Hi, we have a customer for a new product: an integrator that builds automatic stores for lost property. They need a six-axis handling arm on a floor track, with a gripper, that fetches shallow boxes from racks day and night. The boxes are given: 112 mm wide, 36 mm high, 200 mm deep and up to 2.5 kg. They rest on 15 mm ledges along both sides, with 25 mm free above and below. Each box's code has to be read as it's taken, and staff want to watch the arm from another room.

The arm must carry 12 kg at its tool face, gripper included, and reach 1,440 mm from its turning axis to the wrist centre, because other tools will follow. Along the aisle it has to cover at least 2 m, end to end in three seconds, and bring a box back to within 0.5 mm. The floor strip for the track is 650 mm wide. Keep the whole thing to 440 kg. The supply is three-phase 200 V, 2.5 kW on average at most. Gear rooms, motors and plugs need IP54. Nothing may sag or fall when the power goes, and I want no loose cable ahead of the elbow, where the arm works between racks. The control cabinet is somebody else's job.

We expect about 200 a year. It's a middle-priced machine: it has to last and be serviceable on site, but nobody pays for showpieces. We're a machining and sheet-metal shop with a good foundry nearby. There's no budget for casting dies, and our only gear-cutting machine is a hobber.

# The design

**What the aisle asks of each joint**

I start with the worst pose: arm level and stretched, 12 kg on the flange. I choose a shoulder 155 mm ahead of the turning axis, a 614 mm link and a 640 mm forearm set off by 200 mm. The reach is 155 + 614 + √(640² + 200²) = 1,440 mm. The flange lies another 100 mm out. I allow 22 N m at J5, so 12 kg may have its centre 187 mm from that axis.

With estimated masses, J2 holds (21 × 0.31 + 20 × 0.74 + 13 × 1.1 + 12 × 1.47) × 9.81 = 520 N m. A 2 kW motor of 6.4 N m through a 121:1 cycloidal reducer gives 600 N m after losses. J3 holds about 190 N m; 1 kW through 108:1 is good for 245, its reducer's rating. J1 carries no weight, but it must swing about 75 kg m². Its 1,100 N m peak reaches 260°/s in roughly a third of a second. The reducers' own main bearings carry the three large joints.

In the wrist I allow 22 N m on J4, 22 on J5 and 9.8 on J6, against rated torques of 34, 25 and 16. The gripper with a full box asks (2.6 × 0.16 + 2.5 × 0.33) × 9.81 = 12 N m of J5.

**Keeping cable out of the racks**

An outside loom past the wrist is cheap and easy to change, but it would catch the racks. So the forearm has a 50 mm passage, and everything ahead of the elbow runs inside the arm and gripper or between the forearm's cheeks.

That decides the wrist drives. Concentric shafts from the elbow would fill the passage. A J6 motor in the wrist is simpler, but motor and reducer are 110 + 38 = 148 mm long, 48 mm more than my whole flange distance. With 12 kg that costs 5.7 N m of the 22, and it blocks the hollow. I put two 150 W motors crosswise above the passage, with a toothed belt in each cheek of a forked forearm. One drives J5 through 75:1. The other drives J6 through 50:1 and a mitre pair.

We can't generate spiral bevel teeth, so the mitre gears have straight teeth, milled gap by gap in steel that is already hard. No heat treatment moves them afterwards. A ground shim behind each sets the backlash at 0.03 to 0.09 mm. At the 36 mm pitch radius, 0.09 mm becomes 0.14 mm at the side of a 112 mm box.

J4 has a hollow strain wave reducer, driven from below by a spur pair in its own grease case. A fixed pipe guards the cables, which twist over 440 mm for ±200°. J6 turns ±455°, too much for the short wire left there, so a capsule slip ring carries the tool's four circuits. At J1 the motor stands beside the axis and drives a centre gear, which leaves room for a 42 mm cable tube. There the wires run loose over 860 mm.

**Castings and mass**

At 200 a year, sand patterns pay and dies don't. Base and turret are iron, low down where stiffness matters. Link, elbow, forearm and wrist are A356, ordered in T6; in iron they'd weigh 2.7 times as much. The link is a cored box with 9 mm walls, about 107 by 80 mm at its waist. At J2's 1,500 N m peak it sees about 20 MPa. Core openings are closed with cup plugs. Large registers, seats and bolt circles are milled after casting, and sheet covers and brackets are laser-cut and folded.

**Two metres in three seconds**

A ball screw would be quiet and exact. But 0.75 m/s at 20 mm lead is 2,250 rpm, and a 32 mm screw 2.7 m long whirls at 1,200 or less, even with both ends clamped. I use a rack with a module 2, 30-tooth pinion: 3.2 N m × 10 / 0.03 m gives about 1,000 N after losses. I reckon on 330 kg, rotor inertia included, so 2 m takes 2 / 1 + 1 / 3 = 2.3 s.

Four blocks run on two size 30 rails, 280 mm apart. The bed is three welded modules of square tube, 1,040 mm each. Master rail and rack are pushed against the two flanks of one milled rib, so they can't drift apart. The drag chain lies between the beams; outside them it would use up the floor strip. Its troughs and shelf are folded from aluminium sheet.

The carriage plate is aluminium too, 25 mm thick; in steel it would weigh 32 kg more. If the arm pitches it with 2,000 N m, each block takes 2,000 / 0.375 / 2 = 2,700 N, up to 70 mm from the foot's bolts. There the plate gives about 0.04 mm, three times as much as steel, but a box's own 40 N m shift the tool by less than 0.01 mm. The foot's M16 threads hold over 22 mm and would strip at about 140 kN, so the bolts are tightened to 70. The block screws get 12 kN. Their heads bear on a ring from 9 to 12.3 mm, about 56 mm², which makes 215 MPa against a yield point of 240; four of them still press each block on with 48 kN.

Past the working travel a switch trips after 5 mm and the brake should stop the carriage within the 110 mm run-out, which is to be tested. Its 8 × 10 / 0.03 = 2,700 N takes 62 mm, leaving 43 ms to switch and close; a slower brake needs less speed near the ends. If that fails, two shock absorbers of 136 J meet ½ × 330 × 1² = 165 J.

**Taking the box**

Two blades, 68 mm over their outsides, pass between the ledges, which leave 82 mm. A finger closes from above. The mouth runs from 1 to 46 mm, and fully open the jaws are 75 mm high in 86 mm of room. At 100 N and a friction of 0.5, two rubber faces hold 100 N against a 25 N box. Swung stretched at J1's full 260°/s, it pulls with 2.5 × 4.54² × 1.77 = 91 N, and with 112 while J1 still accelerates at its peak, so the controller needs a lower limit with a box; none is set yet. The finger's tail rides on a miniature rail, because the push lies 84 mm from the pad's middle: 8.4 N m that would bend the actuator's rod. A code reader sits beside the finger, and a network camera stands on the elbow.

**Assembly and service**

The bed comes first, then the carriage and its drive. The pedestal is built with the J1 reducer inside and set down and held by four M16 bolts. Link, elbow and forearm follow. The wrist is built on the bench, set between the cheeks, and both reducers go in from outside. The harness is threaded before drum cover, clips and cheek covers close round it. The J4 motor comes straight out backward through a window under the drum cover, and that cover opens no grease room. The arm encoders' back-up cells have their own cover on the base.

**Check against the brief**

- 12 kg: met by calculation, if the load's centre is within 87 mm of the flange. The mitre pair hands J6's torque on to J5, so their standing moments together may not pass 22 N m.
- Reach: met, 1,440 mm.
- Travel and time: met, 2,045 mm of working travel; about 2.4 s for all of it.
- Boxes, ledges and free height: met; J1's speed limit with a box is open.
- Code reading: to be tested. Once a box is gripped, the reader's window looks mostly over its top, so the code has to be read on the approach.
- Remote view: provided by the camera.
- Return to 0.5 mm: to be tested, once the play and bending of all axes are added up.
- Track width: met, 595 mm over the screw heads.
- Mass: not shown yet. The estimate is 420 kg, only 20 under the limit, so the first machine must be weighed before release. With a steel carriage plate, steel troughs and shelf for the chain, and a bed 240 mm longer, it would be 420 + 32 + 16 + 12 = 480 kg, 9 % over.
- 200 V: met. Average of 2.5 kW: to be tested; the motors' ratings add up to 6 kW but seldom run together at full load.
- IP54: to be tested. The cable rooms are drained, not sealed.
- Power loss: met on holding torque. Every arm axis and the track have a brake; J2's holds 16 × 121 = 1,900 N m against 520. The jaw's screw locks itself. Sag isn't shown: the cabinet must keep torque on until the brakes have closed, and the drop be measured.
- No loose cable ahead of the elbow: met along the forearm. The tool lead has a free loop of 190 mm in the open fork; whether it stays between the cheeks at both ends of J5's travel is to be tested. Behind the elbow, a loom in sleeve and conduit runs outside the link.
- Long life, day and night: to be tested; the reducers' life has to be worked out from the real cycle first.
- Service on site: J4's motor and the back-up cells come out alone; changing a reducer is still to be tried.
- Middle price: not costed. The milled mitre teeth are slow work, about 70 minutes for the bevel gear by estimate.

Two more points are open. The chain's trough runs 1.67 m past the bed, and at the end of travel the chain's bend stands out a little further, so the track needs about 5 m of length; the buyer must say whether the aisle has it. And the joints don't have their whole range in every pose, so the controller needs work zones to keep the arm off its own turret, chain and bed; they have yet to be set.

design.py (build123d, millimetres) builds the pieces and their assembly, and ends with product, the parts list, where each made piece names the folder of its shop programs. Its other words: bodies: what moves as one, the first standing still; joins: how the copies of a body hold; joints: a tree, each at 0 in the pose drawn; stops: copies that meet at the end of a range; couples: gears, screws, belts and cables; order: each copy with the way it comes from, and how far; show: about six seconds of the product at work; stands: false if it is held, hung or bolted down; mounted: what a wall, door or bench holds; yearly: how many are made in a year; spec: the ratings, loads, sizes and flows of such a product; drives: what moves each axis; tools: tool points with their payload; harnesses: wires and cables with their ends, holds and runs, cut to length; tolerances: datums, sizes and fits that matter, by piece. Part 1 of 6:

FILE: design.py
"""Six-axis hollow-wrist handling arm (12 kg, 1,440 mm) on a floor track, with a box gripper."""

import functools
import math
from typing import NamedTuple

from build123d import *


class Cut(NamedTuple):
    """A machined feature. Places and outlines give the two coordinates other than that of `up`, in xyz order."""

    name: str
    kind: str  # face, pocket: an outline; edge: a chamfer round an outline; seat, fit, groove: a round recess; mouth: a chamfer on one; channel: a ring between two diameters; drill, sink, ream, index, tap, tap through, tap port: holes
    up: str  # the side that it opens to
    top: float
    floor: float
    size: object  # a diameter, or the corners (u, v, radius) of an outline
    at: tuple = ((0, 0),)


def with_mouth(cut, deeper=0):
    """A round recess and the chamfer that breaks its edge."""
    return [cut, cut._replace(kind="mouth", size=cut.size + 2 * deeper)]


def ring(pcd, count, first=0.0, centre=(0, 0)):
    return arc_of(pcd / 2, [first + 360 * k / count for k in range(count)], centre)


def arc_of(radius, angles, centre=(0, 0)):
    return [(centre[0] + radius * math.cos(math.radians(a)), centre[1] + radius * math.sin(math.radians(a))) for a in angles]


def grid(us, vs):
    return [(u, v) for u in us for v in vs]


def pair(half, centre=0):
    return (centre - half, centre + half)


def rect(u0, u1, v0, v1, radius=0):
    return [(u0, v0, radius), (u1, v0, radius), (u1, v1, radius), (u0, v1, radius)]


def square(side, radius=0, centre=(0, 0)):
    return rect(*pair(side / 2, centre[0]), *pair(side / 2, centre[1]), radius)


def turned_to(points, centre, angle):
    c, s = math.cos(math.radians(angle)), math.sin(math.radians(angle))
    return [(centre[0] + u * c - v * s, centre[1] + u * s + v * c, *rest) for u, v, *rest in points]


# ---------------------------------------------------------------- standards
PITCH = {3: 0.5, 4: 0.7, 5: 0.8, 6: 1.0, 8: 1.25, 10: 1.5, 12: 1.75, 16: 2.0}  # ISO 261, coarse
CLEAR = {3: 3.4, 4: 4.5, 5: 5.5, 6: 6.6, 8: 9, 10: 11, 16: 18}  # ISO 273
SINK = {3: 6.5, 4: 8, 5: 10, 6: 11, 8: 15}
CAP_HEAD = {3: (5.5, 2.5), 4: (7, 3), 5: (8.5, 4), 6: (10, 5), 8: (13, 6), 10: (16, 8), 16: (24, 14)}  # ISO 4762: head, key
BUTTON_HEAD = {3: (5.7, 1.65, 2), 4: (7.6, 2.2, 2.5), 5: (9.5, 2.75, 3), 6: (10.5, 3.3, 4)}  # ISO 7380: head, height, key
LOCK_NUT = {4: (7, 5), 5: (8, 6.2)}  # ISO 10511: flats, height
WASHER = {5: (10, 1), 8: (16, 1.6)}  # ISO 7089: diameter, thickness
KEYS = {8: (3, 1.2), 10: (3, 1.2), 14: (5, 2), 22: (6, 2.5)}  # DIN 6885: width, height above the shaft
DRAFT, STOCK, LEAD_IN, BREAK, SLIP, KEY_PLAY = 1.2, 3, 0.5, 0.4, 0.04, 0.3
PRESS, CUP_PRESS, RUBBER_PRESS = 0.02, 0.2, 0.6  # interference of bearing rings and pins, of cup plugs and shaft seals, of grommets
PILOT_PLAY, GROUND_SLIP = 0.04, 0.01  # of the reducers' large pilots, and between two ground faces
THIN, SHEET, STRIP, PLATE, SLAB = 1.52, 1.9, 3.04, 4.76, 9.53  # stock gauges
CORD, GROOVE_WIDTH, GROOVE_DEPTH = 2, 2.6, 1.55  # face O-rings
STOP_PAD, STOP_PAD_THICKNESS, STOP_LUG_TOP = 26, 8, 76  # pads of 90 Shore A rubber on the stop lugs of J2 and J3


def index_hole(joint, up, face, at):
    """A joint is mastered with a two-pin gauge in one such hole on each side of it, at 0 degrees (J3 at 90)"""
    return Cut(f"{joint} index", "index", up, face, face + (6 if up[0] == "-" else -6), 4, [at])


# ---------------------------------------------------------------- skeleton and pose
FOOT = 170  # height of the carriage
SHOULDER = (-155, 450)
LINK_LENGTH, ELBOW_OFFSET, FOREARM_LENGTH, FLANGE_REACH = 614, 200, 640, 100
J2_ANGLE, J3_ANGLE, J5_ANGLE = -80, -65, -25
ELBOW_AXIS, ROLL_AXIS = (LINK_LENGTH, 0), (0, ELBOW_OFFSET)

FLOOR = Location()
BASE = Pos(0, 0, FOOT)
LINK = BASE * Pos(SHOULDER[0], 0, SHOULDER[1]) * Rot(0, -90 - J2_ANGLE, 0)
ELBOW = LINK * Pos(LINK_LENGTH, 0, 0) * Rot(0, 90 + J3_ANGLE, 0)
FOREARM = ELBOW * Pos(-FOREARM_LENGTH, 0, ELBOW_OFFSET)
TOOL = FOREARM * Rot(0, J5_ANGLE, 0)


# ---------------------------------------------------------------- motors, reducers, gears
class Motor(NamedTuple):
    """An AC servo motor in its short-shaft version for robots: flange face on z = 0, shaft up."""

    sold_as: str
    grams: int
    flange: float
    pilot: float
    pcd: float
    screw: int
    shaft: float
    shoulder: float
    shaft_end: float
    end_screw: int
    rotor: float
    stator_end: float
    brake_end: float
    length: float


LARGE_MOTOR = Motor("AC servo motor 200 V 1.5 kW 4.8 N m 5000 rpm, 130 flange, with shaft seal, 24 V brake 12 N m and absolute encoder",
    7200, 130, 110, 145, 8, 22, 8, 32, 6, 72, 88, 116, 150)
MEDIUM_MOTOR = LARGE_MOTOR._replace(sold_as="AC servo motor 200 V 1 kW 3.2 N m 5000 rpm, 130 flange, with shaft seal, 24 V brake 8 N m and absolute encoder",
    grams=5600, stator_end=66, brake_end=94, length=128)
SHOULDER_MOTOR = LARGE_MOTOR._replace(sold_as="AC servo motor 200 V 2 kW 6.4 N m 5000 rpm, 130 flange, with shaft seal, 24 V brake 16 N m and absolute encoder",
    grams=8400, stator_end=104, brake_end=132, length=166)
ROLL_MOTOR = Motor("AC servo motor 200 V 200 W 0.64 N m 6000 rpm, 60 flange, with shaft seal, 24 V brake 1.3 N m and absolute encoder",
    1100, 60, 50, 70, 4, 14, 5.5, 12, 4, 30, 54, 80, 97)
WRIST_MOTOR = Motor("AC servo motor 200 V 150 W 0.48 N m 6000 rpm, 40 flange, with 24 V brake 0.5 N m and absolute encoder",
    750, 40, 30, 46, 3, 8, 5, 25, 3, 21, 66, 92, 110)
ROLL_MOTOR_FLANGE, ROLL_MOTOR_SEAL, ROLL_MOTOR_FLAT = 7, 52, 13  # its body is eight-sided, so that a long key reaches the flange's screws from behind
TERMINAL_REACH, TERMINAL_HALF, SOCKET_RADIUS, SOCKET_HEIGHT = 82, 15, 69, 4


class Reducer(NamedTuple):
    """A bought reducer: mounting face on z = 0. Each member is a stack of (diameter, from, to)."""

    sold_as: str
    grams: tuple
    ratio: float
    case: list
    output: list
    input: list
    case_cuts: list
    output_cuts: list
    input_cuts: list
    rings: tuple = ()  # bores of the O-rings on the mounting and output faces, each between the grease and its bolt circle


J1_CASE_BOLTS, J1_OUTPUT_BOLTS, CENTRE_GEAR_BOLTS = ring(208, 8, 22.5), ring(118, 9), ring(82, 6)
J2_CASE_BOLTS, J2_OUTPUT_BOLTS = ring(168, 16, 11.25), ring(96, 16, 11.25)
J3_CASE_BOLTS, J3_OUTPUT_BOLTS = ring(124, 16, 11.25), ring(64, 12, 15)
J4_CASE_BOLTS, J4_OUTPUT_BOLTS, J4_GEAR_BOLTS = arc_of(50, range(-15, 196, 30)), ring(131, 12, 15), ring(62, 4, 45)
J4_GEAR_REGISTER, GEAR_SPIGOT, MITRE_REGISTER = 68, 2, 40
J5_CASE_BOLTS, J5_OUTPUT_BOLTS = ring(82, 12, 15), ring(34, 8, 22.5)
J6_CASE_BOLTS, J6_OUTPUT_BOLTS = ring(71, 8), ring(27, 6)
GEARBOX_BOLTS, GEARBOX_HEIGHT, J1_DRAIN_AT = grid(pair(78), pair(45)), 70, (-43, 0)
GEARBOX_FOOT, GEARBOX_FOOT_HEIGHT = rect(*pair(92), *pair(65), 10), 10  # its slots lie beside the motor, so the bolts are reached from above
MESH_SETTING = 0.6  # with the carriage on its rails, a set screw moves the gearbox toward the rack; then its bolts are tightened

# Outer diameters, masses and ratings are those of each class; pilots and bolt circles are to be held against the supplier's drawing
J1_REDUCER = Reducer(
    "hollow cycloidal reducer RV-50C class, 32.54:1, with main bearings and lip seal", (6300, 7600, 700), 32.54,
    [(191 - PILOT_PLAY, -21, 37), (222, 0, 24)], [(150 - PILOT_PLAY, -20, 47), (172, -12, 30)],
    [(55 + PRESS, -55, 0), (60 - SLIP, -46, -28), (100, -28, -22), (66, -22, 0), (72, -22, -4)],
    [Cut("case bolts", "drill", "+Z", 24, 0, CLEAR[8], J1_CASE_BOLTS)],
    [Cut("hollow", "drill", "+Z", 47, -20, 50), Cut("grease port", "drill", "+Z", 47, -20, 6, [J1_DRAIN_AT]),
        Cut("output bolts", "tap", "+Z", 47, 29, 10, J1_OUTPUT_BOLTS)],
    [Cut("hollow", "drill", "+Z", 0, -55, 50), Cut("gear bolts", "tap through", "-Z", -28, -22, 5, CENTRE_GEAR_BOLTS)], (193, 98))
J2_REDUCER = Reducer(
    "cycloidal reducer RV-60N class, 121:1, with main bearings, lip seal and input gear", (2600, 6000, 300), 121,
    [(150 - PILOT_PLAY, -21, 35), (183, 0, 20)], [(125 - PILOT_PLAY, -20, 44), (140, -12, 28)], [(36, -44, -12), (18, -12, 30)],
    [Cut("case bolts", "drill", "+Z", 20, 0, CLEAR[8], J2_CASE_BOLTS)],
    [Cut("grease room", "seat", "+Z", 44, 30, 56), Cut("grease ways", "drill", "+Z", 30, -20, 6, ring(46, 3)),
        Cut("output bolts", "tap", "+Z", 44, 29, 8, J2_OUTPUT_BOLTS)],
    [Cut("draw bolt", "drill", "+Z", 30, -20, CLEAR[6])], (152, 62))
J3_REDUCER = Reducer(
    "cycloidal reducer RV-25N class, 108:1, with main bearings, lip seal and input gear", (1600, 1950, 250), 108,
    [(110 - PILOT_PLAY, -21, 31), (133, 0, 18)], [(90 - SLIP, -20, 40), (102, -12, 24)], [(36, -63, -30), (16, -30, 26)],
    [Cut("case bolts", "drill", "+Z", 18, 0, CLEAR[5], J3_CASE_BOLTS)],
    [Cut("grease room", "seat", "+Z", 40, 26, 46), Cut("grease ways", "drill", "+Z", 26, -20, 6, ring(34, 3)),
        Cut("output bolts", "tap", "+Z", 40, 25, 8, J3_OUTPUT_BOLTS)],
    [Cut("draw bolt", "drill", "+Z", 26, -39, CLEAR[6])], (112, 48))
J4_REDUCER = Reducer(
    "hollow strain wave reducer size 32, 50:1, flat unit with crossed-roller bearing and lip seal", (900, 1100, 300), 50,
    [(116 - PILOT_PLAY, 0, 16)], [(142 - PILOT_PLAY, 16.5, 31), (84, 4, 16.5), (92, 10, 14)], [(72, 0, 23), (78, 6, 14)],
    [Cut("case bolts", "tap", "-Z", 0, 11, 5, J4_CASE_BOLTS)],
    [Cut("hollow", "seat", "+Z", 31, 0, 55), Cut("pipe seal", "groove", "+Z", 27.3, 24.7, 57.3),
        Cut("output bolts", "drill", "+Z", 31, 16.5, CLEAR[4], J4_OUTPUT_BOLTS), Cut("heads", "sink", "-Z", 16.5, 21, SINK[4], J4_OUTPUT_BOLTS)],
    [Cut("hollow", "drill", "+Z", 23, 0, 56), Cut("gear register", "seat", "-Z", 0, GEAR_SPIGOT, J4_GEAR_REGISTER),
        Cut("gear bolts", "tap", "-Z", GEAR_SPIGOT, 12, 3, J4_GEAR_BOLTS)])
J5_REDUCER = Reducer(
    "strain wave reducer size 20, 50:1, hat-type unit with crossed-roller bearing, seals and input shaft", (380, 300, 70), 50,
    [(72 - SLIP, 0, 9), (90, -9, 0), (56, -14, -9)], [(60 - SLIP, -5, 14), (66, 0, 6)], [(10, -25, -14.5), (14, -14.5, -4), (48, -4, 2)],
    [Cut("case bolts", "drill", "+Z", 0, -9, CLEAR[4], J5_CASE_BOLTS)],
    [Cut("output bolts", "tap", "+Z", 14, 5, 5, J5_OUTPUT_BOLTS)],
    [Cut("pulley screw", "tap", "-Z", -25, -17, 3)])
J6_REDUCER = Reducer(
    "strain wave reducer size 17, 50:1, hat-type unit with crossed-roller bearing, seals and input shaft", (260, 180, 50), 50,
    [(62 - SLIP, 0, 11), (79, -7, 0), (48, -9.5, -7)], [(MITRE_REGISTER - GROUND_SLIP, 10, 17), (52, -5, 10)], [(10, -21, -10.5), (14, -10.5, -4), (41, -4, 2)],
    [Cut("case bolts", "drill", "+Z", 0, -7, CLEAR[3], J6_CASE_BOLTS)],
    [Cut("output bolts", "tap", "+Z", 17, 8, 4, J6_OUTPUT_BOLTS)],
    [Cut("pulley screw", "tap", "-Z", -21, -13, 3)])
TRACK_GEARBOX = Reducer(
    "planetary gearbox 10:1 for rack drives, slotted foot 184 x 130, 150 N m, keyed shaft 22", (3800, 1200, 300), 10,
    [(90 - SLIP, 0, 38), (112, -GEARBOX_HEIGHT, 0)], [(22, 42, 64), (40, -2, 42), (84, -24, -2)], [(36, -62, -30), (14, -30, -6)],
    [*[Cut("foot slot", "pocket", "+Z", 0, -GEARBOX_FOOT_HEIGHT, rect(*pair(CLEAR[8] / 2, x), *pair(CLEAR[8] / 2 + MESH_SETTING, y), CLEAR[8] / 2))
        for x, y in GEARBOX_BOLTS],
     Cut("motor register", "seat", "-Z", -GEARBOX_HEIGHT, -62, LARGE_MOTOR.pilot),
     Cut("motor bolts", "tap through", "-Z", -GEARBOX_HEIGHT, -57, 8, ring(LARGE_MOTOR.pcd, 4, 45))],
    [Cut("pinion screw", "tap", "+Z", 64, 49, 6)], [])


class Gear(NamedTuple):
    module: float
    teeth: int
    width: float

    @property
    def pitch_radius(self):
        return self.module * self.teeth / 2

    @property
    def root_radius(self):
        return self.pitch_radius - 1.25 * self.module

    @property
    def tip_radius(self):
        return self.pitch_radius + self.module


TRACK_PINION, J1_PINION, CENTRE_GEAR = Gear(2, 30, 23), Gear(1.5, 31, 15), Gear(1.5, 95, 14)
J4_PINION, J4_GEAR, MITRE = Gear(0.8, 59, 10.5), Gear(0.8, 90, 9), Gear(3, 24, 7)  # J4's pinion passes through its motor's register
PRESSURE_ANGLE, BACKLASH = 20, 0.06
BELT_PITCH, BELT_WIDTH, BELT_BACK, BELT_PLANE = 3, 9, 1.2, 82  # HTD 3M
J5_DRIVE_TEETH, J5_DRIVEN_TEETH, J6_TEETH = 28, 42, 30
END_WASHER = {3: (12, 1), 4: (20, 2), 6: (29, 2)}  # by screw: diameter, thickness
BELT_KEEPER = 32  # the motor pulleys' end washers are their outer flanges

# Bores of the cushioned cable clips
TRUNK_CLIP, LOOM_CLIP, LEAD_CLIP, ROLL_CLIP, WRIST_CLIP, TOOL_CLIP, GRIPPER_CLIP, CLIP_BAND = 19, 28, 11, 11, 9, 4, 5, 2


def clip_offset(bore):
    """From a clip's screw to the middle of its bundle: sideways, and above the face that it sits on."""
    return bore / 2 + CLIP_BAND + 6, bore / 2 + CLIP_BAND


MODULE, MODULES, BED_START = 1040, 3, -1600
BED_END = BED_START + MODULES * MODULE
MODULE_STARTS = [BED_START + k * MODULE for k in range(MODULES)]
BEAM, BEAM_WALL, BEAM_CORNER = 76.2, 4.76, 8
FLOOR_PLATE = 12.7
BEAM_TOP, BED_TOP = FLOOR_PLATE + BEAM, 103
SEAT_HEIGHT = BED_TOP - BEAM_TOP
RAIL_Y, RAIL_WIDTH, RAIL_HEIGHT, RAIL_PITCH, RAIL_GRIP = 140, 28, 26, 80, 14  # profile rail size 30
RAIL_LENGTH = MODULES * MODULE - 2 * RAIL_PITCH
RAIL_SEAT_WIDTH, RACK_SEAT_WIDTH, RACK_SEAT_Y = 50.8, 101.6, 168
BLOCK_X, BLOCK_LENGTH, BLOCK_WIDTH, BLOCK_TOP = (-175, 200), 98, 60, 45
BLOCK_BOLTS = grid(pair(20), pair(20))
PINION_AT = (293, 248)
RACK_SIDE, RACK_TEETH, RACK_TEETH_BEHIND, RACK_BOLT_Y, RACK_PITCH, RACK_GRIP = 24, 382, 212, 205, 130, 17
RACK_LINE = PINION_AT[1] - TRACK_PINION.pitch_radius
RACK_TOOTH = math.pi * TRACK_PINION.module
RACK_START = PINION_AT[0] - RACK_TEETH_BEHIND * RACK_TOOTH
RAIL_HOLES, RACK_HOLES = range(RAIL_PITCH // 2, MODULE, RAIL_PITCH), range(RACK_PITCH // 2, MODULE, RACK_PITCH)
RAIL_BOLTS_X = [x + u for x in MODULE_STARTS for u in RAIL_HOLES][1:-1]
RACK_BOLTS_X = [x + u for x in MODULE_STARTS for u in RACK_HOLES if 10 < x + u - RACK_START < RACK_TEETH * RACK_TOOTH - 10]
STOP_LENGTH, STOP_WIDTH, STOP_HEIGHT, STOP_GRIP, STOP_BOLTS = 69.85, 44.45, 74, 28, [(15, 0), (RAIL_PITCH / 2, 0)]
BUFFER_THREAD, BUFFER_BODY, BUFFER_COLLAR, BUFFER_STROKE, BUFFER_HEIGHT, RUN_OUT, TRIP_AFTER = (25, 1.5), 110, 10, 25, 54, 110, 5
BUFFER_LENGTH = BUFFER_COLLAR + BUFFER_STROKE
STOP_OUTLINE = rect(0, STOP_LENGTH, *pair(STOP_WIDTH / 2))
END_STOP_CUTS = [
    Cut("bolts", "drill", "+Z", STOP_HEIGHT, 0, CLEAR[8], STOP_BOLTS),
    Cut("heads", "sink", "+Z", STOP_HEIGHT, STOP_GRIP, SINK[8], STOP_BOLTS),
    Cut("shock absorber", "sink", "+X", STOP_LENGTH, -0.5, BUFFER_THREAD[0] + 1, [(0, BUFFER_HEIGHT)])]
SEAT_HOLES = [STOP_BOLTS[0][0], *RAIL_HOLES, MODULE - STOP_BOLTS[0][0]]
RAIL_SEAT_CUTS = [Cut("rail bolts", "tap through", "+Z", SEAT_HEIGHT, 0, 8, grid(SEAT_HOLES, [0]))]
# The master rail and the rack are pushed against the two flanks of one milled rib.
RIB_Y, RIB_HEIGHT = (RAIL_Y + RAIL_WIDTH / 2 - RACK_SEAT_Y, RACK_LINE + TRACK_PINION.module - RACK_SIDE - RACK_SEAT_Y), 4
RACK_SEAT_CUTS = [
    *[Cut(name, "pocket", "+Z", SEAT_HEIGHT + RIB_HEIGHT, SEAT_HEIGHT, rect(-10, MODULE + 10, *span, 9))
        for name, span in (("rail seat", (-RACK_SEAT_WIDTH / 2 - 1, RIB_Y[0])), ("rack seat", (RIB_Y[1], RACK_SEAT_WIDTH / 2 + 1)))],
    *[Cut("end stop seat", "pocket", "+Z", SEAT_HEIGHT + RIB_HEIGHT, SEAT_HEIGHT, rect(*span, RIB_Y[0] - 10, RIB_Y[1] + 10, 9))
        for span in ((-10, STOP_LENGTH + 1), (MODULE - STOP_LENGTH - 1, MODULE + 10))],
    Cut("rail bolts", "tap through", "+Z", SEAT_HEIGHT, 0, 8, grid(SEAT_HOLES, [RAIL_Y - RACK_SEAT_Y])),
    Cut("rack bolts", "tap through", "+Z", SEAT_HEIGHT, 0, 6, grid(RACK_HOLES, [RACK_BOLT_Y - RACK_SEAT_Y]))]
SLEEPER_HALF, SLEEPER_Y, SLEEPER_INSET, ANCHOR_Y, LUG_Y = 45, (-270, 300), 50, (-198, 234), (-240, 276)
# The modules are lined up by the rib and their lugs reamed for dowels; on site the bed is levelled on jack screws, anchored and grouted.
LUG_SPREAD, JACK_X, JACK_LENGTH, BED_EARTH_AT = 15, 20, 35, (34, -258)
LUG_BOLTS, LUG_DOWELS = grid(pair(SLEEPER_INSET, -LUG_SPREAD), [0]), grid(pair(SLEEPER_INSET, LUG_SPREAD), [0])
DOG_SIZE, DOG_Y = (150, 9.525, 19.05), -109
CHAIN_Y, CHAIN_WIDTH, CHAIN_HEIGHT, CHAIN_SIDE, CHAIN_BAR, CHAIN_PITCH, CHAIN_RADIUS = 40, 100, 56, 10, 6, 62.5, 150
CHAIN_LOW = FLOOR_PLATE + SHEET + CHAIN_HEIGHT / 2
CHAIN_HIGH = CHAIN_LOW + 2 * CHAIN_RADIUS
CHAIN_MOUTH, CHAIN_LEVEL, CHAIN_BEND, CHAIN_ANCHOR = (420, 408), 2090, 2610, 1150
CHAIN_PATH = [(*CHAIN_MOUTH, 0), (560, CHAIN_MOUTH[1], 300), (1000, 257, 1500), (1450, 183, 800), (CHAIN_LEVEL - 110, CHAIN_HIGH, 600),
    (CHAIN_BEND + CHAIN_RADIUS, CHAIN_HIGH, CHAIN_RADIUS),
              (CHAIN_BEND + CHAIN_RADIUS, CHAIN_LOW, CHAIN_RADIUS), (CHAIN_BEND - 10, CHAIN_LOW, 0)]
CHAIN_BOLTS = grid([CHAIN_MOUTH[0] + 21, CHAIN_MOUTH[0] + 41], [CHAIN_MOUTH[1] - FOOT])
# The troughs guide both runs of the chain, one on the other, with a little play on each side. No screw lies under the lower run.
CHAIN_PLAY = 2
TROUGH_X, TROUGH_HALF, TROUGH_HEIGHT = (1245, 3190), (CHAIN_WIDTH + SHEET) / 2 + CHAIN_PLAY, 2 * CHAIN_HEIGHT + 4
TROUGH_SLEEPERS = (CHAIN_ANCHOR - 28, TROUGH_X[1] - 25)
TROUGH_BOLTS_Y = pair(20, CHAIN_Y)
ANCHOR_BOLTS, TROUGH_BOLTS = grid(TROUGH_SLEEPERS[:1], TROUGH_BOLTS_Y), grid(TROUGH_SLEEPERS[1:], TROUGH_BOLTS_Y)
TROUGH_PIN, TROUGH_PIN_X = 8, TROUGH_X[0] + 12  # where the troughs meet, the second lies between two pins, free to grow in length
TROUGH_PINS = grid([0], pair(TROUGH_HALF + (SHEET + TROUGH_PIN) / 2 + 0.3, CHAIN_Y))
# Short of its anchor, the upper run's side plates glide on the two flanges of a shelf as high as the lower run.
GLIDE_X, GLIDE_FOOT = (-530, TROUGH_X[0] - 1), CHAIN_ANCHOR - 110
SHELF_X = (GLIDE_X[0], CHAIN_ANCHOR - 53)
GLIDE_BOLTS = grid([MODULE_STARTS[1] + SLEEPER_INSET, MODULE_STARTS[2] - SLEEPER_INSET, GLIDE_FOOT], TROUGH_BOLTS_Y)
GLIDE_SHELF_SECTION = [(CHAIN_Y + s * y, z) for s in (-1, 1)
    for y, z in ((33, SHEET / 2), (33, CHAIN_HEIGHT - SHEET / 2), ((CHAIN_WIDTH + CHAIN_PLAY) / 2, CHAIN_HEIGHT - SHEET / 2))[::s]]
SLEEPER_OUTLINE, TROUGH_FOOT_OUTLINE = rect(*pair(SLEEPER_HALF), *SLEEPER_Y, 8), rect(-38, 25, *pair(TROUGH_HALF + 26, CHAIN_Y), 8)
SLEEPER_CUTS = [
    *with_mouth(Cut("floor anchors", "drill", "+Z", FLOOR_PLATE, 0, 14, grid([-JACK_X], ANCHOR_Y))),
    Cut("jack screws", "tap through", "+Z", FLOOR_PLATE, 0, 12, grid([JACK_X], ANCHOR_Y)),
    *with_mouth(Cut("lug bolts", "tap through", "+Z", FLOOR_PLATE, 0, 8, grid([-LUG_SPREAD], LUG_Y))),
    *with_mouth(Cut("lug dowels", "ream", "+Z", FLOOR_PLATE, -3, 8, grid([LUG_SPREAD], LUG_Y))),
    Cut("earth stud", "tap through", "+Z", FLOOR_PLATE, 0, 6, [BED_EARTH_AT]),
    Cut("trough screws", "tap through", "+Z", FLOOR_PLATE, 0, 6, grid([0], TROUGH_BOLTS_Y))]
TROUGH_FOOT_CUTS = [
    Cut("floor anchors", "drill", "+Z", FLOOR_PLATE, 0, 9, grid([-21], pair(TROUGH_HALF + 12, CHAIN_Y))),
    Cut("trough pins", "ream", "+Z", FLOOR_PLATE, -3, TROUGH_PIN, TROUGH_PINS), SLEEPER_CUTS[-1]]
TROUGH_SECTION = [(CHAIN_Y - TROUGH_HALF, TROUGH_HEIGHT), (CHAIN_Y - TROUGH_HALF, SHEET / 2),
    (CHAIN_Y + TROUGH_HALF, SHEET / 2), (CHAIN_Y + TROUGH_HALF, TROUGH_HEIGHT)]

CARRIAGE_X, CARRIAGE_Y, CARRIAGE_THICKNESS, BLOCK_SEAT = (-225, 420), (-172, 318), 25.4, BED_TOP + BLOCK_TOP - FOOT
CARRIAGE_OUTLINE = [*rect(*CARRIAGE_X, *CARRIAGE_Y, 10)[:3], (185, CARRIAGE_Y[1], 10), (150, -CARRIAGE_Y[0], 30), (CARRIAGE_X[0], -CARRIAGE_Y[0], 10)]
CARRIAGE_CHAMFERS = (4, 1)  # below, out past the block seats; above, wider than the plasma cut strays
FOOT_BOLTS, FOOT_DOWELS = grid(pair(130), pair(130)), [(-100, -136), (100, 136)]
SWITCH_AT, SWITCH_TIP, SWITCH_LENGTH = (345, DOG_Y), -60, 75
EARTH_AT, EARTH_COLLAR = (408, 170), 4
TRAY_X, TRAY_TOP, TRAY_LEG_END, TRAY_BOLTS = (262, 480), 161, 400, grid([285, 380], [140])
TRAY_SECTION = [(-80, 117), (-80, TRAY_TOP - PLATE / 2), (114, TRAY_TOP - PLATE / 2), (114, PLATE / 2), (155, PLATE / 2)]
TRAY_OPENINGS = {"Trunk": ((450, -42), 39), "Switch lead": ((385, 40), 26)}  # centre, diameter
CHAIN_BRACKET_X, CHAIN_BRACKET_BOLTS = (CHAIN_MOUTH[0], TRAY_X[1]), grid([435, 465], pair(28, CHAIN_Y))
CHAIN_BRACKET_SECTION = [(CHAIN_Y + s * (CHAIN_WIDTH + STRIP) / 2, z) for s, z in ((-1, 268), (-1, TRAY_TOP + STRIP / 2), (1, TRAY_TOP + STRIP / 2), (1, 268))]
HOOD_X, HOOD_BOLTS = pair(66, PINION_AT[0]), grid(pair(40, PINION_AT[0]), [164])
HOOD_SECTION = [(157, SHEET / 2), (178, SHEET / 2), (178, 218), (318, 218), (318, 150)]
PINION_GUARD_X, PINION_GUARD_BOLTS = pair(98, PINION_AT[0]), grid(pair(75, PINION_AT[0]), [-13])
PINION_GUARD_SECTION = [(CARRIAGE_Y[1] + SHEET / 2, -3), (CARRIAGE_Y[1] + SHEET / 2, -78), (224, -78)]
CARRIAGE_BLOCK_BOLTS = [(x + u, y + v) for x, y in grid(BLOCK_X, pair(RAIL_Y)) for u, v in BLOCK_BOLTS]
BLOCK_SEAT_Y, BLOCK_BOLT_SEAT = (pair(42, -RAIL_Y), (RAIL_Y - BLOCK_WIDTH / 2, RAIL_Y + 42)), -11  # the master rail's blocks bear on a flank
CARRIAGE_JIG = [
    Cut("fixture holes", "drill", "+Z", 0, -CARRIAGE_THICKNESS, CLEAR[6], grid([-190, 30, 390], pair(70))),
    Cut("foot bolts", "tap through", "+Z", 0, -CARRIAGE_THICKNESS, 16, FOOT_BOLTS),
    Cut("gearbox bolts", "tap through", "+Z", 0, -CARRIAGE_THICKNESS, 8, turned_to(GEARBOX_BOLTS, PINION_AT, 0)),
    Cut("mesh screw", "tap", "+Y", CARRIAGE_Y[1], PINION_AT[1] + 44, 10, [(PINION_AT[0], -CARRIAGE_THICKNESS / 2)]),
    Cut("guard screws", "tap", "+Y", CARRIAGE_Y[1], CARRIAGE_Y[1] - 11, 5, PINION_GUARD_BOLTS),
    Cut("overtravel switch", "drill", "+Z", 0, -CARRIAGE_THICKNESS, 12.5, [SWITCH_AT])]
CARRIAGE_CUTS = [
    *[Cut("block seat", "pocket", "-Z", -CARRIAGE_THICKNESS, BLOCK_SEAT, rect(*pair(60, x), *span, 9)) for x, span in grid(BLOCK_X, BLOCK_SEAT_Y)],
    Cut("gearbox guide", "pocket", "+Z", 0, -CARRIAGE_THICKNESS, rect(*pair(45, PINION_AT[0]), *pair(45 + MESH_SETTING, PINION_AT[1]), 44)),
    Cut("block bolts", "drill", "-Z", BLOCK_SEAT, BLOCK_BOLT_SEAT, CLEAR[8], CARRIAGE_BLOCK_BOLTS),
    *with_mouth(Cut("block bolt heads", "sink", "+Z", 0, BLOCK_BOLT_SEAT, SINK[8], CARRIAGE_BLOCK_BOLTS)),
    Cut("foot dowels", "ream", "+Z", 0, -12, 8, FOOT_DOWELS),
    Cut("tray, hood and earth screws", "tap", "+Z", 0, -14, 6, [*TRAY_BOLTS, *HOOD_BOLTS, EARTH_AT])]

# ---------------------------------------------------------------- base
FOOT_SIDE, FOOT_HEIGHT, DRUM_RADIUS, BASE_WALL, BAND_HEIGHT, BASE_TOP = 300, 25, 152, 9, 146, 163
BOX_END, BOX_HALF, BOX_RIM, BOX_RIM_TOP = 243, 95, 210, 186
DECK_UNDER, DECK_SEAT, BASE_CLIP_SEAT, BASE_CLIP_SCREW = 89, 110, 53, (112, -12)
SUPPORT_Y, SUPPORT_BOLTS = pair(10, BASE_CLIP_SCREW[1]), grid([BASE_CLIP_SCREW[1]], [70, 86])
SUPPORT_SECTION = [(BOX_END - STRIP / 2, 94), (BOX_END - STRIP / 2, BASE_CLIP_SEAT + STRIP / 2),
    (BASE_CLIP_SCREW[0] - 10, BASE_CLIP_SEAT + STRIP / 2)]
TUBE_OUTER, TUBE_BORE, TUBE_FLANGE, TUBE_FLANGE_HEIGHT, TUBE_TOP, TUBE_BOLTS = 48, 42, 74, 5, 289, ring(62, 4, 45)
# Struck by the turret's lug, the J1 stop slides under its two screws into a rubber pad, then bears on its pocket
J1_STOP_X, J1_STOP_HALF, J1_STOP_BAR, J1_STOP_GIVE, J1_PAD_LENGTH, J1_PAD_HEIGHT = (158, 184, 204), 13, 44, 6, 16, 12
J1_STOP_SEAT, J1_STOP_HEIGHT, J1_STOP_GRIP, J1_STOP_BOLTS, BOX_ROOF = 150, 25, 14, grid([194], pair(27)), 138
J1_STOP_OUTLINE = [(J1_STOP_X[k], s * y, r) for s in (-1, 1)
    for k, y, r in ((0, J1_STOP_HALF, 2), (1, J1_STOP_HALF, 5), (1, J1_STOP_BAR, 6), (2, J1_STOP_BAR, 6))[::-s]]
J1_PAD_OUTLINE = rect(J1_STOP_X[0] + 1, J1_STOP_X[1] - 3, *pair(J1_PAD_LENGTH / 2), 5)
J1_OUTLET_FACE, J1_OUTLET_AT = 1 - DRUM_RADIUS, (0, 100)
PANEL_OUTLINE, PANEL_BOLTS = rect(-86, 86, 8, 160, 6), grid(pair(78), [17, 85, 152])
SOCKET_AT, SOCKET_SIZE, SOCKET_DEPTH, HOOD_LENGTH, GLAND_END = (-42, 74), (43, 73), 14, 52, 365  # housing size 10B
SOCKET_HOLES = grid(pair(16), pair(41.5))  # size 10B: 32 x 83
SIGNAL_SOCKET_AT = (20, SOCKET_AT[1])  # behind the power socket
SOCKET_BOLTS = [p for at in (SOCKET_AT, SIGNAL_SOCKET_AT) for p in turned_to(SOCKET_HOLES, at, 0)]
# The encoders' cells lie under a cover of their own on the far wall
BATTERY_FACE, BATTERY_X, BATTERY_ROOM_Z, BATTERY_DEPTH, BATTERY_WALL, BATTERY_GASKET = BOX_HALF + 2, 200, (20, 136), 44, 2.4, 1
BOARD_AT, BOARD_SIZE, BOARD_THICKNESS, STANDOFF = (BATTERY_X, 68), (64, 90), 1.6, 10
BATTERY_LEAD_AT, BATTERY_LEAD_HOLE, BATTERY_BOLTS = (BATTERY_X, 124), 14, grid([BATTERY_X], [BATTERY_ROOM_Z[0] - 6, BATTERY_ROOM_Z[1] + 6])
BATTERY_ROOM = rect(*pair(BOARD_SIZE[0] / 2 + 3, BATTERY_X), *BATTERY_ROOM_Z, 4)
BATTERY_COVER_OUTLINE = rect(*pair(BOARD_SIZE[0] / 2 + 3 + BATTERY_WALL, BATTERY_X), BATTERY_ROOM_Z[0] - 12, BATTERY_ROOM_Z[1] + 12, 14)
BATTERY_STOCK = rect(FOOT_SIDE / 2 + 1, BOX_END + 19, BATTERY_FACE, BATTERY_FACE + 19, 9)
BOARD_HOLES, CELL_ROWS = grid(pair(27), pair(40)), (-26, -7)
BOARD_CUTS = [
    Cut("screws", "drill", "+Z", BOARD_THICKNESS, 0, 3.2, BOARD_HOLES),
    Cut("pegs of the AA cell holders", "drill", "+Z", BOARD_THICKNESS, 0, 2.6, [(23.2 * s, y - 6 * s) for y in CELL_ROWS for s in (-1, 1)])]
CUP_FLOOR, PANEL_STOCK, PANEL_WINDOW = DECK_UNDER + 10, rect(BOX_END, BOX_END + 19, *pair(BOX_HALF + 10), 9), rect(-70, 70, 24, BOX_ROOF - 2, 10)
BASE_JIG = [Cut("drain and fixture holes", "drill", "+Z", CUP_FLOOR, DECK_UNDER - STOCK, CLEAR[6], ring(236, 6, 30))]
MARK_BOLTS, J1_MARK_AT, J1_MARK_FACE, J1_MARK_LEDGE = grid(pair(10), [0]), (200, 134), 4.5 - BOX_HALF, 120
PANEL_JIG = [
    Cut("panel screws", "tap", "+X", BOX_END, BOX_END - 8, 4, PANEL_BOLTS),
    Cut("zero mark screws", "tap through", "-Y", J1_MARK_FACE, J1_MARK_FACE + BASE_WALL, 3, turned_to(MARK_BOLTS, J1_MARK_AT, 0)),
    *with_mouth(Cut("accessory hole", "tap", "-Y", 5 - BOX_HALF, 15 - BOX_HALF, 5, [(230, 177)]), 0.5),
    Cut("J1 grease outlet", "tap port", "-X", J1_OUTLET_FACE, J1_DRAIN_AT[0] + 4, 16, [J1_OUTLET_AT]),
    Cut("board pillars", "tap", "+Y", BATTERY_FACE, BATTERY_FACE - 6, 3, turned_to(BOARD_HOLES, BOARD_AT, 0)),
    Cut("battery cover screws", "tap", "+Y", BATTERY_FACE, BATTERY_FACE - 7, 4, BATTERY_BOLTS),
    Cut("battery lead", "drill", "+Y", BATTERY_FACE, BATTERY_FACE - 16, BATTERY_LEAD_HOLE, [BATTERY_LEAD_AT]),
    *with_mouth(index_hole("J1", "+Y", DRUM_RADIUS - 1.5, (0, 138)), 0.5)]
BASE_CUTS = [
    Cut("foot", "face", "-Z", -STOCK, 0, rect(-DRUM_RADIUS - 2, BOX_END + 8, *pair(DRUM_RADIUS + 2))),
    Cut("datum edge", "pocket", "-Z", 0, 20, rect(-125, -55, FOOT_SIDE / 2 - 2, FOOT_SIDE / 2 + 18, 9)),
    Cut("panel face, lower half", "pocket", "-Z", 0, BOX_RIM_TOP / 2, PANEL_STOCK),
    Cut("battery seat, lower half", "pocket", "-Z", 0, BOX_RIM_TOP / 2, BATTERY_STOCK),
    Cut("under the deck", "seat", "-Z", DECK_UNDER - STOCK, DECK_UNDER, 142),
    Cut("lead-in for the O-ring", "fit", "-Z", DECK_UNDER, DECK_UNDER + 3, TUBE_OUTER + 0.4),
    Cut("reducer bolts", "drill", "-Z", DECK_UNDER, DECK_SEAT + STOCK, CLEAR[10], J1_OUTPUT_BOLTS),
    Cut("tube screws", "tap", "-Z", DECK_UNDER, DECK_UNDER + 9, 4, TUBE_BOLTS),
    Cut("foot bolts", "drill", "-Z", 0, FOOT_HEIGHT + 2, CLEAR[16], FOOT_BOLTS),
    Cut("foot dowels", "ream", "-Z", 0, 13, 8, FOOT_DOWELS),
    Cut("rim and stop seat", "pocket", "+Z", BASE_TOP + STOCK, BASE_TOP, rect(-160, BOX_RIM - 2, -160, 160, 60)),
    Cut("reducer register", "fit", "+Z", DECK_SEAT + STOCK, DECK_SEAT, 150),
    Cut("cable tube", "fit", "+Z", DECK_SEAT, DECK_UNDER - 1, TUBE_OUTER),
    Cut("washer seats", "sink", "+Z", FOOT_HEIGHT + 2, FOOT_HEIGHT, 32, FOOT_BOLTS),
    Cut("zero mark seat", "pocket", "+Z", BASE_TOP + STOCK, J1_MARK_LEDGE, rect(*pair(26, J1_MARK_AT[0]), J1_MARK_FACE - 20, J1_MARK_FACE, 9)),
    Cut("grease drain", "sink", "+Z", DECK_SEAT, J1_OUTLET_AT[1], 6, [J1_DRAIN_AT]),
    Cut("stop block pocket", "pocket", "+Z", BASE_TOP, J1_STOP_SEAT, rect(J1_STOP_X[0] - 0.2, J1_STOP_X[2] + 0.2, *pair(J1_STOP_HALF + J1_PAD_LENGTH), 5)),
    Cut("stop bar pocket", "pocket", "+Z", BASE_TOP, J1_STOP_SEAT, rect(J1_STOP_X[1] - 0.2, J1_STOP_X[2] + 0.2, *pair(J1_STOP_BAR + J1_STOP_GIVE), 5)),
    Cut("stop bolts", "tap through", "+Z", J1_STOP_SEAT, BOX_ROOF, 8, J1_STOP_BOLTS),
    Cut("battery seat, upper half", "pocket", "+Z", BASE_TOP, BOX_RIM_TOP / 2 - 0.5, BATTERY_STOCK),
    Cut("panel face, upper half", "pocket", "+Z", BOX_RIM_TOP, BOX_RIM_TOP / 2 - 0.5, PANEL_STOCK)]
J1_STOP_CUTS = [Cut("bar", "pocket", "+Z", J1_STOP_HEIGHT, J1_STOP_GRIP, rect(J1_STOP_X[1] - 1, J1_STOP_X[2] + 10, *pair(J1_STOP_BAR + 12), 9)),
    *[Cut("slot", "pocket", "+Z", J1_STOP_GRIP, 0, rect(*pair(CLEAR[8] / 2, x), *pair(CLEAR[8] / 2 + J1_STOP_GIVE, y), 4)) for x, y in J1_STOP_BOLTS]]
BATTERY_COVER_CUTS = [Cut("room", "pocket", "-Y", BATTERY_GASKET, BATTERY_DEPTH - BATTERY_WALL, BATTERY_ROOM),
    Cut("screws", "drill", "+Y", BATTERY_DEPTH, BATTERY_GASKET, CLEAR[4], BATTERY_BOLTS)]
BATTERY_GASKET_CUTS = [Cut("room", "pocket", "+Y", BATTERY_GASKET, 0, BATTERY_ROOM), Cut("screws", "drill", "+Y", BATTERY_GASKET, 0, CLEAR[4], BATTERY_BOLTS)]
PANEL_CUTS = [
    Cut("panel screws", "drill", "+X", STRIP, 0, CLEAR[4], PANEL_BOLTS),
    *[Cut("socket opening", "pocket", "+X", STRIP, 0, rect(*pair(18, y), *pair(33, z), 2)) for y, z in (SOCKET_AT, SIGNAL_SOCKET_AT)],
    Cut("socket and support screws", "drill", "+X", STRIP, 0, CLEAR[4], SOCKET_BOLTS + SUPPORT_BOLTS)]

# ---------------------------------------------------------------- turret
TURRET_UNDER, TURRET_WALL, TURRET_FLOOR, TURRET_RIM = 166, 8, 178, 270
CASE_SEAT, GEAR_LEVEL, BEARING_LEVEL, TURRET_DECK, HUB_DIAMETER = 157, 185, 203, 225, 228
J1_MOTOR_AT = (0, -(J1_PINION.pitch_radius + CENTRE_GEAR.pitch_radius))
BOWL_ROWS = [(z, front, 155, -155, 155) for z, front in ((160, -155), (215, -169), (270, -188), (325, -206), (380, -229), (435, -245), (490, -246))]
SKIRT_OUTLINE = [(-270, TURRET_UNDER, 0), (180, TURRET_UNDER, 0), (180, TURRET_RIM, 0), (-40, TURRET_RIM, 20), (-226, 382, 90), (-241, 470, 0), (-270, 476, 0)]
CHEEK_OUTLINE = [(-148, 172, 0), (-70, 172, 0), (-68, 440, 150), (-87, 528, 40), (-87, 571, 5), (-139, 571, 5), (-140, 554, 3),
    (-232, 534, 70), (-244, 446, 100), (-225, 380, 200), (-202, 325, 200), (-183, 270, 200)]
CHEEK_NEAR, CHEEK_FAR, J2_SEAT, J2_BOSS = -10, 15, 42, 186  # widths
LIFTING_EYE_AT = (-110, 555)
BUFFER_PAD = [(-170, 450, 0), (-232, 486, 8), (-244, 444, 60), (-213, 337, 10), (-187, 337, 10)]
SKIRT_RIM = [(15, 495, 0), (21, 464, 0), (33, 425, 0), (46, 382, 30), (72, 356, 0), (200, 356, 0), (200, 495, 0)]
BAY_HALF, BAY_FACE = 77, -171
BAY_UNDER = J1_STOP_SEAT + J1_STOP_HEIGHT + 1.5  # with its draft, the motor's bay passes 4.5 over the J1 stop
RIM_LUG_AT, RIM_LUG_TOP = (40, BAY_FACE + 4.5), 284  # takes an accessory clip
RIM_LUG = rect(*pair(17, RIM_LUG_AT[0]), TURRET_RIM - 12, RIM_LUG_TOP + 2 * STOCK, 6)
SIDE_PAD, SIDE_PAD_FACE = rect(-134, -81, 194, 227, 8), -140
PLATE_PAD, PLATE_PAD_FACE = rect(-58, 36, 178, 260, 6), 157  # for the rating plate
POST_OUTLINE, POST_FACE = [(80, 180, 6), (131, 180, 6), (131, 306, 8), (117, 325, 8), (95, 325, 8), (80, 306, 8)], -140
TAIL_HALF, TAIL_TOP, LOOM_SEAT, TRANSPORT_BOLT_AT = 26, 310, 278, (167, -12)
TAIL_OUTLINE = [(135, 179, 8), (203, 179, 8), (222, 243, 30), (221, 290, 14), (196, 303, 8), (135, 303, 8)]
TAIL_BOSS = rect(*pair(18, TRANSPORT_BOLT_AT[0]), 290, TAIL_TOP + STOCK, 4)
TAIL_STEP = [*TAIL_OUTLINE[:3], (221, LOOM_SEAT + STOCK, 8), (135, LOOM_SEAT + STOCK, 8)]  # the far half keeps the loom below the link
J1_LUG, J1_LUG_HALF = rect(-172, -150, TURRET_UNDER - 1, 225, 2.5), 9
# J2's stops meet 1.5 degrees past its range: backward the link's flank lands on a buffer, forward its block meets a padded lug
J2_BUFFER, J2_BUFFER_AT, J2_BUFFER_SEAT = (50, 20, 10), (5, 123), 325  # diameter, height, stud
J2_BUFFER_POST = rect(*pair(28, J2_BUFFER_AT[0]), TURRET_FLOOR - 3, J2_BUFFER_SEAT + STOCK, 4)
J2_LUG_PAD = (237, 110, 8)  # heading from the axis, and the middle of the pad's seat along and across it
J2_LUG = turned_to(rect(95, 126, J2_LUG_PAD[2] - 4, 44, 4), SHOULDER, J2_LUG_PAD[0])
J2_INLET_FACE, J2_INLET_AT = SHOULDER[0] + J2_BOSS / 2, (8, SHOULDER[1] - 8)  # grease goes in on the motor's side and out at the link's hub
MAST_BOLTS, MAST_HEIGHT, NIPPLE_AT = grid([-10, 22], [44]), TUBE_TOP + 11, (62, -12)  # the tube guards the loose wires up to the mast's clip
SPACER = 12
LOOM_PLATE_BOLTS, LOOM_PLATE_CLIPS = grid([160, 200], [13]), [(135, 120), (5, 222)]
LOOM_PLATE_OUTLINE = [(148, 3, 6), (212, 3, 6), (160, 160, 60), (75, 240, 60), (-12, 240, 8), (-12, 182, 8),
    (60, 182, 30), (96, 140, 20), (96, 104, 8), (135, 80, 30)]

LOOM_PLATE_CUTS = [Cut("bolts", "drill", "+Z", SLAB, 0, CLEAR[6], LOOM_PLATE_BOLTS), Cut("clip screws", "tap through", "+Z", SLAB, 0, 5, LOOM_PLATE_CLIPS)]
TURRET_DRAINS, CHEEK_TAPS = [(58, 116), (122, -45), (-92, 92), (-110, -70)], [(-187, 523), (-129, 525), (-182, 534), (-136, 536)]
CHEEK_FIXTURE = [(-104, 538), (-160, 347), (-84, 310), (-90, 335)]  # four more holes hold the casting on the mill
LEAD_BRACKET_OUTLINE = [(-98, 302, 3), (-70, 302, 3), (-60, 316, 3), (-60, 362, 3), (-78, 372, 3), (-124, 372, 3), (-124, 348, 3), (-98, 348, 3)]
LEAD_BRACKET_CUTS = [Cut("screws and ties", "drill", "+Y", SHEET, 0, CLEAR[5], [*CHEEK_FIXTURE[2:], *grid([-116, -104], [358])])]
TURRET_PORTS = [
    Cut("J2 grease inlet", "tap port", "+X", J2_INLET_FACE, SHOULDER[0] + 17, 10, [J2_INLET_AT]),
    *with_mouth(index_hole("J1", "+Y", PLATE_PAD_FACE, (0, 188))), index_hole("J2", "-X", SHOULDER[0] - J2_BOSS / 2, (34, SHOULDER[1]))]
TURRET_JIG = [
    Cut("drain and fixture holes", "drill", "-Z", TURRET_UNDER, TURRET_FLOOR + 4, CLEAR[6], TURRET_DRAINS),
    *with_mouth(Cut("accessory and fixture holes", "tap through", "-Y", CHEEK_NEAR - STOCK, CHEEK_FAR, 5, CHEEK_FIXTURE))]
TURRET_CUTS = [
    Cut("reducer face", "face", "-Z", CASE_SEAT - 5, CASE_SEAT, square(HUB_DIAMETER + 2)),
    Cut("reducer register", "fit", "-Z", CASE_SEAT, CASE_SEAT + 23, 191),
    Cut("gear room", "seat", "-Z", CASE_SEAT + 23, BEARING_LEVEL, 152),
    Cut("gear bearing", "fit", "-Z", BEARING_LEVEL, BEARING_LEVEL + 9.5, 72),
    Cut("tube passage", "seat", "-Z", BEARING_LEVEL + 9.5, TURRET_DECK - 7, 57),
    Cut("reducer bolts", "tap", "-Z", CASE_SEAT, CASE_SEAT + 18, 8, J1_CASE_BOLTS),
    Cut("deck", "pocket", "+Z", TURRET_DECK + STOCK, TURRET_DECK,
        [*rect(-67, 69, J1_MOTOR_AT[1] - 67, 60, 14)[:3], (-40, 60, 14), (-40, -28, 10), (-67, -28, 14)]),
    Cut("J1 motor register", "fit", "+Z", TURRET_DECK, TURRET_DECK - 7, LARGE_MOTOR.pilot, [J1_MOTOR_AT]),
    Cut("pinion room", "seat", "+Z", TURRET_DECK - 7, GEAR_LEVEL - 2, 56, [J1_MOTOR_AT]),
    Cut("tube seal", "fit", "+Z", TURRET_DECK, TURRET_DECK - 8, 62),
    Cut("J1 motor bolts", "tap", "+Z", TURRET_DECK, TURRET_DECK - 15, 8, ring(LARGE_MOTOR.pcd, 4, 45, J1_MOTOR_AT)),
    Cut("mast screws", "tap", "+Z", TURRET_DECK, TURRET_DECK - 12, 5, MAST_BOLTS),
    Cut("grease inlet", "tap through", "+Z", TURRET_DECK, BEARING_LEVEL, 8, [NIPPLE_AT]),
    Cut("transport bolt seat", "pocket", "+Z", TAIL_TOP + STOCK, TAIL_TOP, rect(*pair(26, TRANSPORT_BOLT_AT[0]), -34, 8, 9)),
    Cut("transport bolt", "tap", "+Z", TAIL_TOP, TAIL_TOP - 20, 10, [TRANSPORT_BOLT_AT]),
    Cut("rim lug seat", "pocket", "+Z", RIM_LUG_TOP + STOCK + 1, RIM_LUG_TOP, square(44, 9, RIM_LUG_AT)),
    Cut("accessory screw", "tap", "+Z", RIM_LUG_TOP, RIM_LUG_TOP - 12, 5, [RIM_LUG_AT]),
    Cut("loom plate seat", "pocket", "+Z", LOOM_SEAT + STOCK, LOOM_SEAT, rect(134, 234, 1.5, 40, 9)),
    Cut("loom plate bolts", "tap", "+Z", LOOM_SEAT, LOOM_SEAT - 13, 6, LOOM_PLATE_BOLTS),
    Cut("J2 buffer seat", "pocket", "+Z", J2_BUFFER_SEAT + STOCK, J2_BUFFER_SEAT, square(76, 9, J2_BUFFER_AT)),
    Cut("J2 buffer", "tap", "+Z", J2_BUFFER_SEAT, J2_BUFFER_SEAT - 15, J2_BUFFER[2], [J2_BUFFER_AT]),
    Cut("stop pad seat", "pocket", "+Y", STOP_LUG_TOP, J2_SEAT + STOCK + 1,
        turned_to(rect(*pair(30, J2_LUG_PAD[1]), J2_LUG_PAD[2] - 19, J2_LUG_PAD[2], 9), SHOULDER, J2_LUG_PAD[0])),
    Cut("J2 reducer face", "seat", "+Y", J2_SEAT + STOCK, J2_SEAT, J2_BOSS + 1, [SHOULDER]),
    Cut("J2 reducer register", "fit", "+Y", J2_SEAT, J2_SEAT - 24, 150, [SHOULDER]),
    Cut("input gear passage", "fit", "+Y", J2_SEAT - 24, CHEEK_NEAR + 6, 44, [SHOULDER]),
    Cut("J2 reducer bolts", "tap", "+Y", J2_SEAT, J2_SEAT - 17, 8, turned_to(J2_CASE_BOLTS, SHOULDER, 0)),
    Cut("J2 motor face", "pocket", "-Y", CHEEK_NEAR - STOCK, CHEEK_NEAR, square(132, 17, SHOULDER)),
    Cut("lead opening", "pocket", "-Y", CHEEK_NEAR - STOCK, CHEEK_FAR + 1, rect(-141, -99, 338, 366, 13)),
    Cut("J2 motor register", "fit", "-Y", CHEEK_NEAR, CHEEK_NEAR + 7, LARGE_MOTOR.pilot, [SHOULDER]),
    Cut("J2 motor bolts", "tap", "-Y", CHEEK_NEAR, CHEEK_NEAR + 15, 8, ring(LARGE_MOTOR.pcd, 4, 45, SHOULDER)),
    *with_mouth(Cut("lifting eye", "tap through", "-Y", CHEEK_NEAR - STOCK, CHEEK_FAR, 12, [LIFTING_EYE_AT])),
    Cut("lifting eye", "mouth", "+Y", CHEEK_FAR, CHEEK_NEAR, 12, [LIFTING_EYE_AT]),
    *with_mouth(Cut("accessory holes", "tap", "-Y", CHEEK_NEAR - STOCK, CHEEK_NEAR + 7, 5, CHEEK_TAPS))]

# ---------------------------------------------------------------- link
LINK_OUTLINE = [(-90, -100, 95), (430, -100, 500), (530, -76, 200), (690, -76, 76), (690, 76, 76), (585, 76, 60),
    (505, 34, 200), (390, 7, 400), (150, 7, 230), (45, 90, 90), (-90, 90, 90)]
LINK_ROOM = [(92, -91, 20), (429, -91, 400), (528, -67, 20), (528, 34, 16), (392, -2, 300), (147, -2, 120), (92, 41, 12)]
LINK_NEAR, LINK_PARTING, LINK_FAR, LINK_WALL, LINK_SEAT, LINK_WEB, LINK_EDGES = 80, 106, 160, 9, 86, 104, (7, 15)  # widths
CORE_HOLES, CORE_HOLE, PLUG_DEPTH = [(240, -44), (420, -44)], 52, 14
LINK_TAPS, LINK_FIXTURE = [(263, -5), (274, -16), (307, -5), (263, -84), (295, -70), (307, -84)], [(206, -9), (295, -16), (274, -70), (315, -70)]
LINK_JIG = [cut for up, face, into in (("-Y", LINK_NEAR, 1), ("+Y", LINK_FAR, -1))
    for cut in with_mouth(Cut("accessory and fixture holes", "tap through", up, face, face + into * (LINK_WALL + 3), 6, LINK_FIXTURE))]
LINK_BLOCKS = [((113, -40), -10, rect(-24, 27, -21, 21, 5), 52), ((495, -30), 12, rect(-19, 19, -18, 18, 5), 58)]  # centre, lean, outline, face
MARK_OUTLINE = [(-15, -8, 1), (15, -8, 1), (15, 8, 1), (3, 8, 0), (0, 3, 0), (-3, 8, 0), (-15, 8, 1)]
J3_STOP_AT, J3_STOP_LEAN, J3_STOP_OUTLINE, J3_STOP_HEIGHT, J3_STOP_DOWELS = (597, -101), -10, rect(-23, 23, -15, 15, 3), 22, grid(pair(16), [0])
J3_STOP_LUG = turned_to(rect(-24, 24, -16, 50, 6), J3_STOP_AT, J3_STOP_LEAN)
HUBS = {"J2": ((0, 0), 118), "J3": (ELBOW_AXIS, 86)}  # centre and diameter of each bolt recess
HUB_COVER_RIM, HUB_COVER_SEAT = 13, LINK_FAR - 2
LINK_CLIPS = [((180, -22), 0), ((352, -30), -14)]  # screw, heading
LINK_EARTH_AT, LINK_EARTH_SEAT = (322, -26), LINK_FAR - 1.5
LINK_PORTS = [index_hole("J2", "+Z", 90, (0, 94)), index_hole("J3", "+Z", 76, (LINK_LENGTH, 94))]
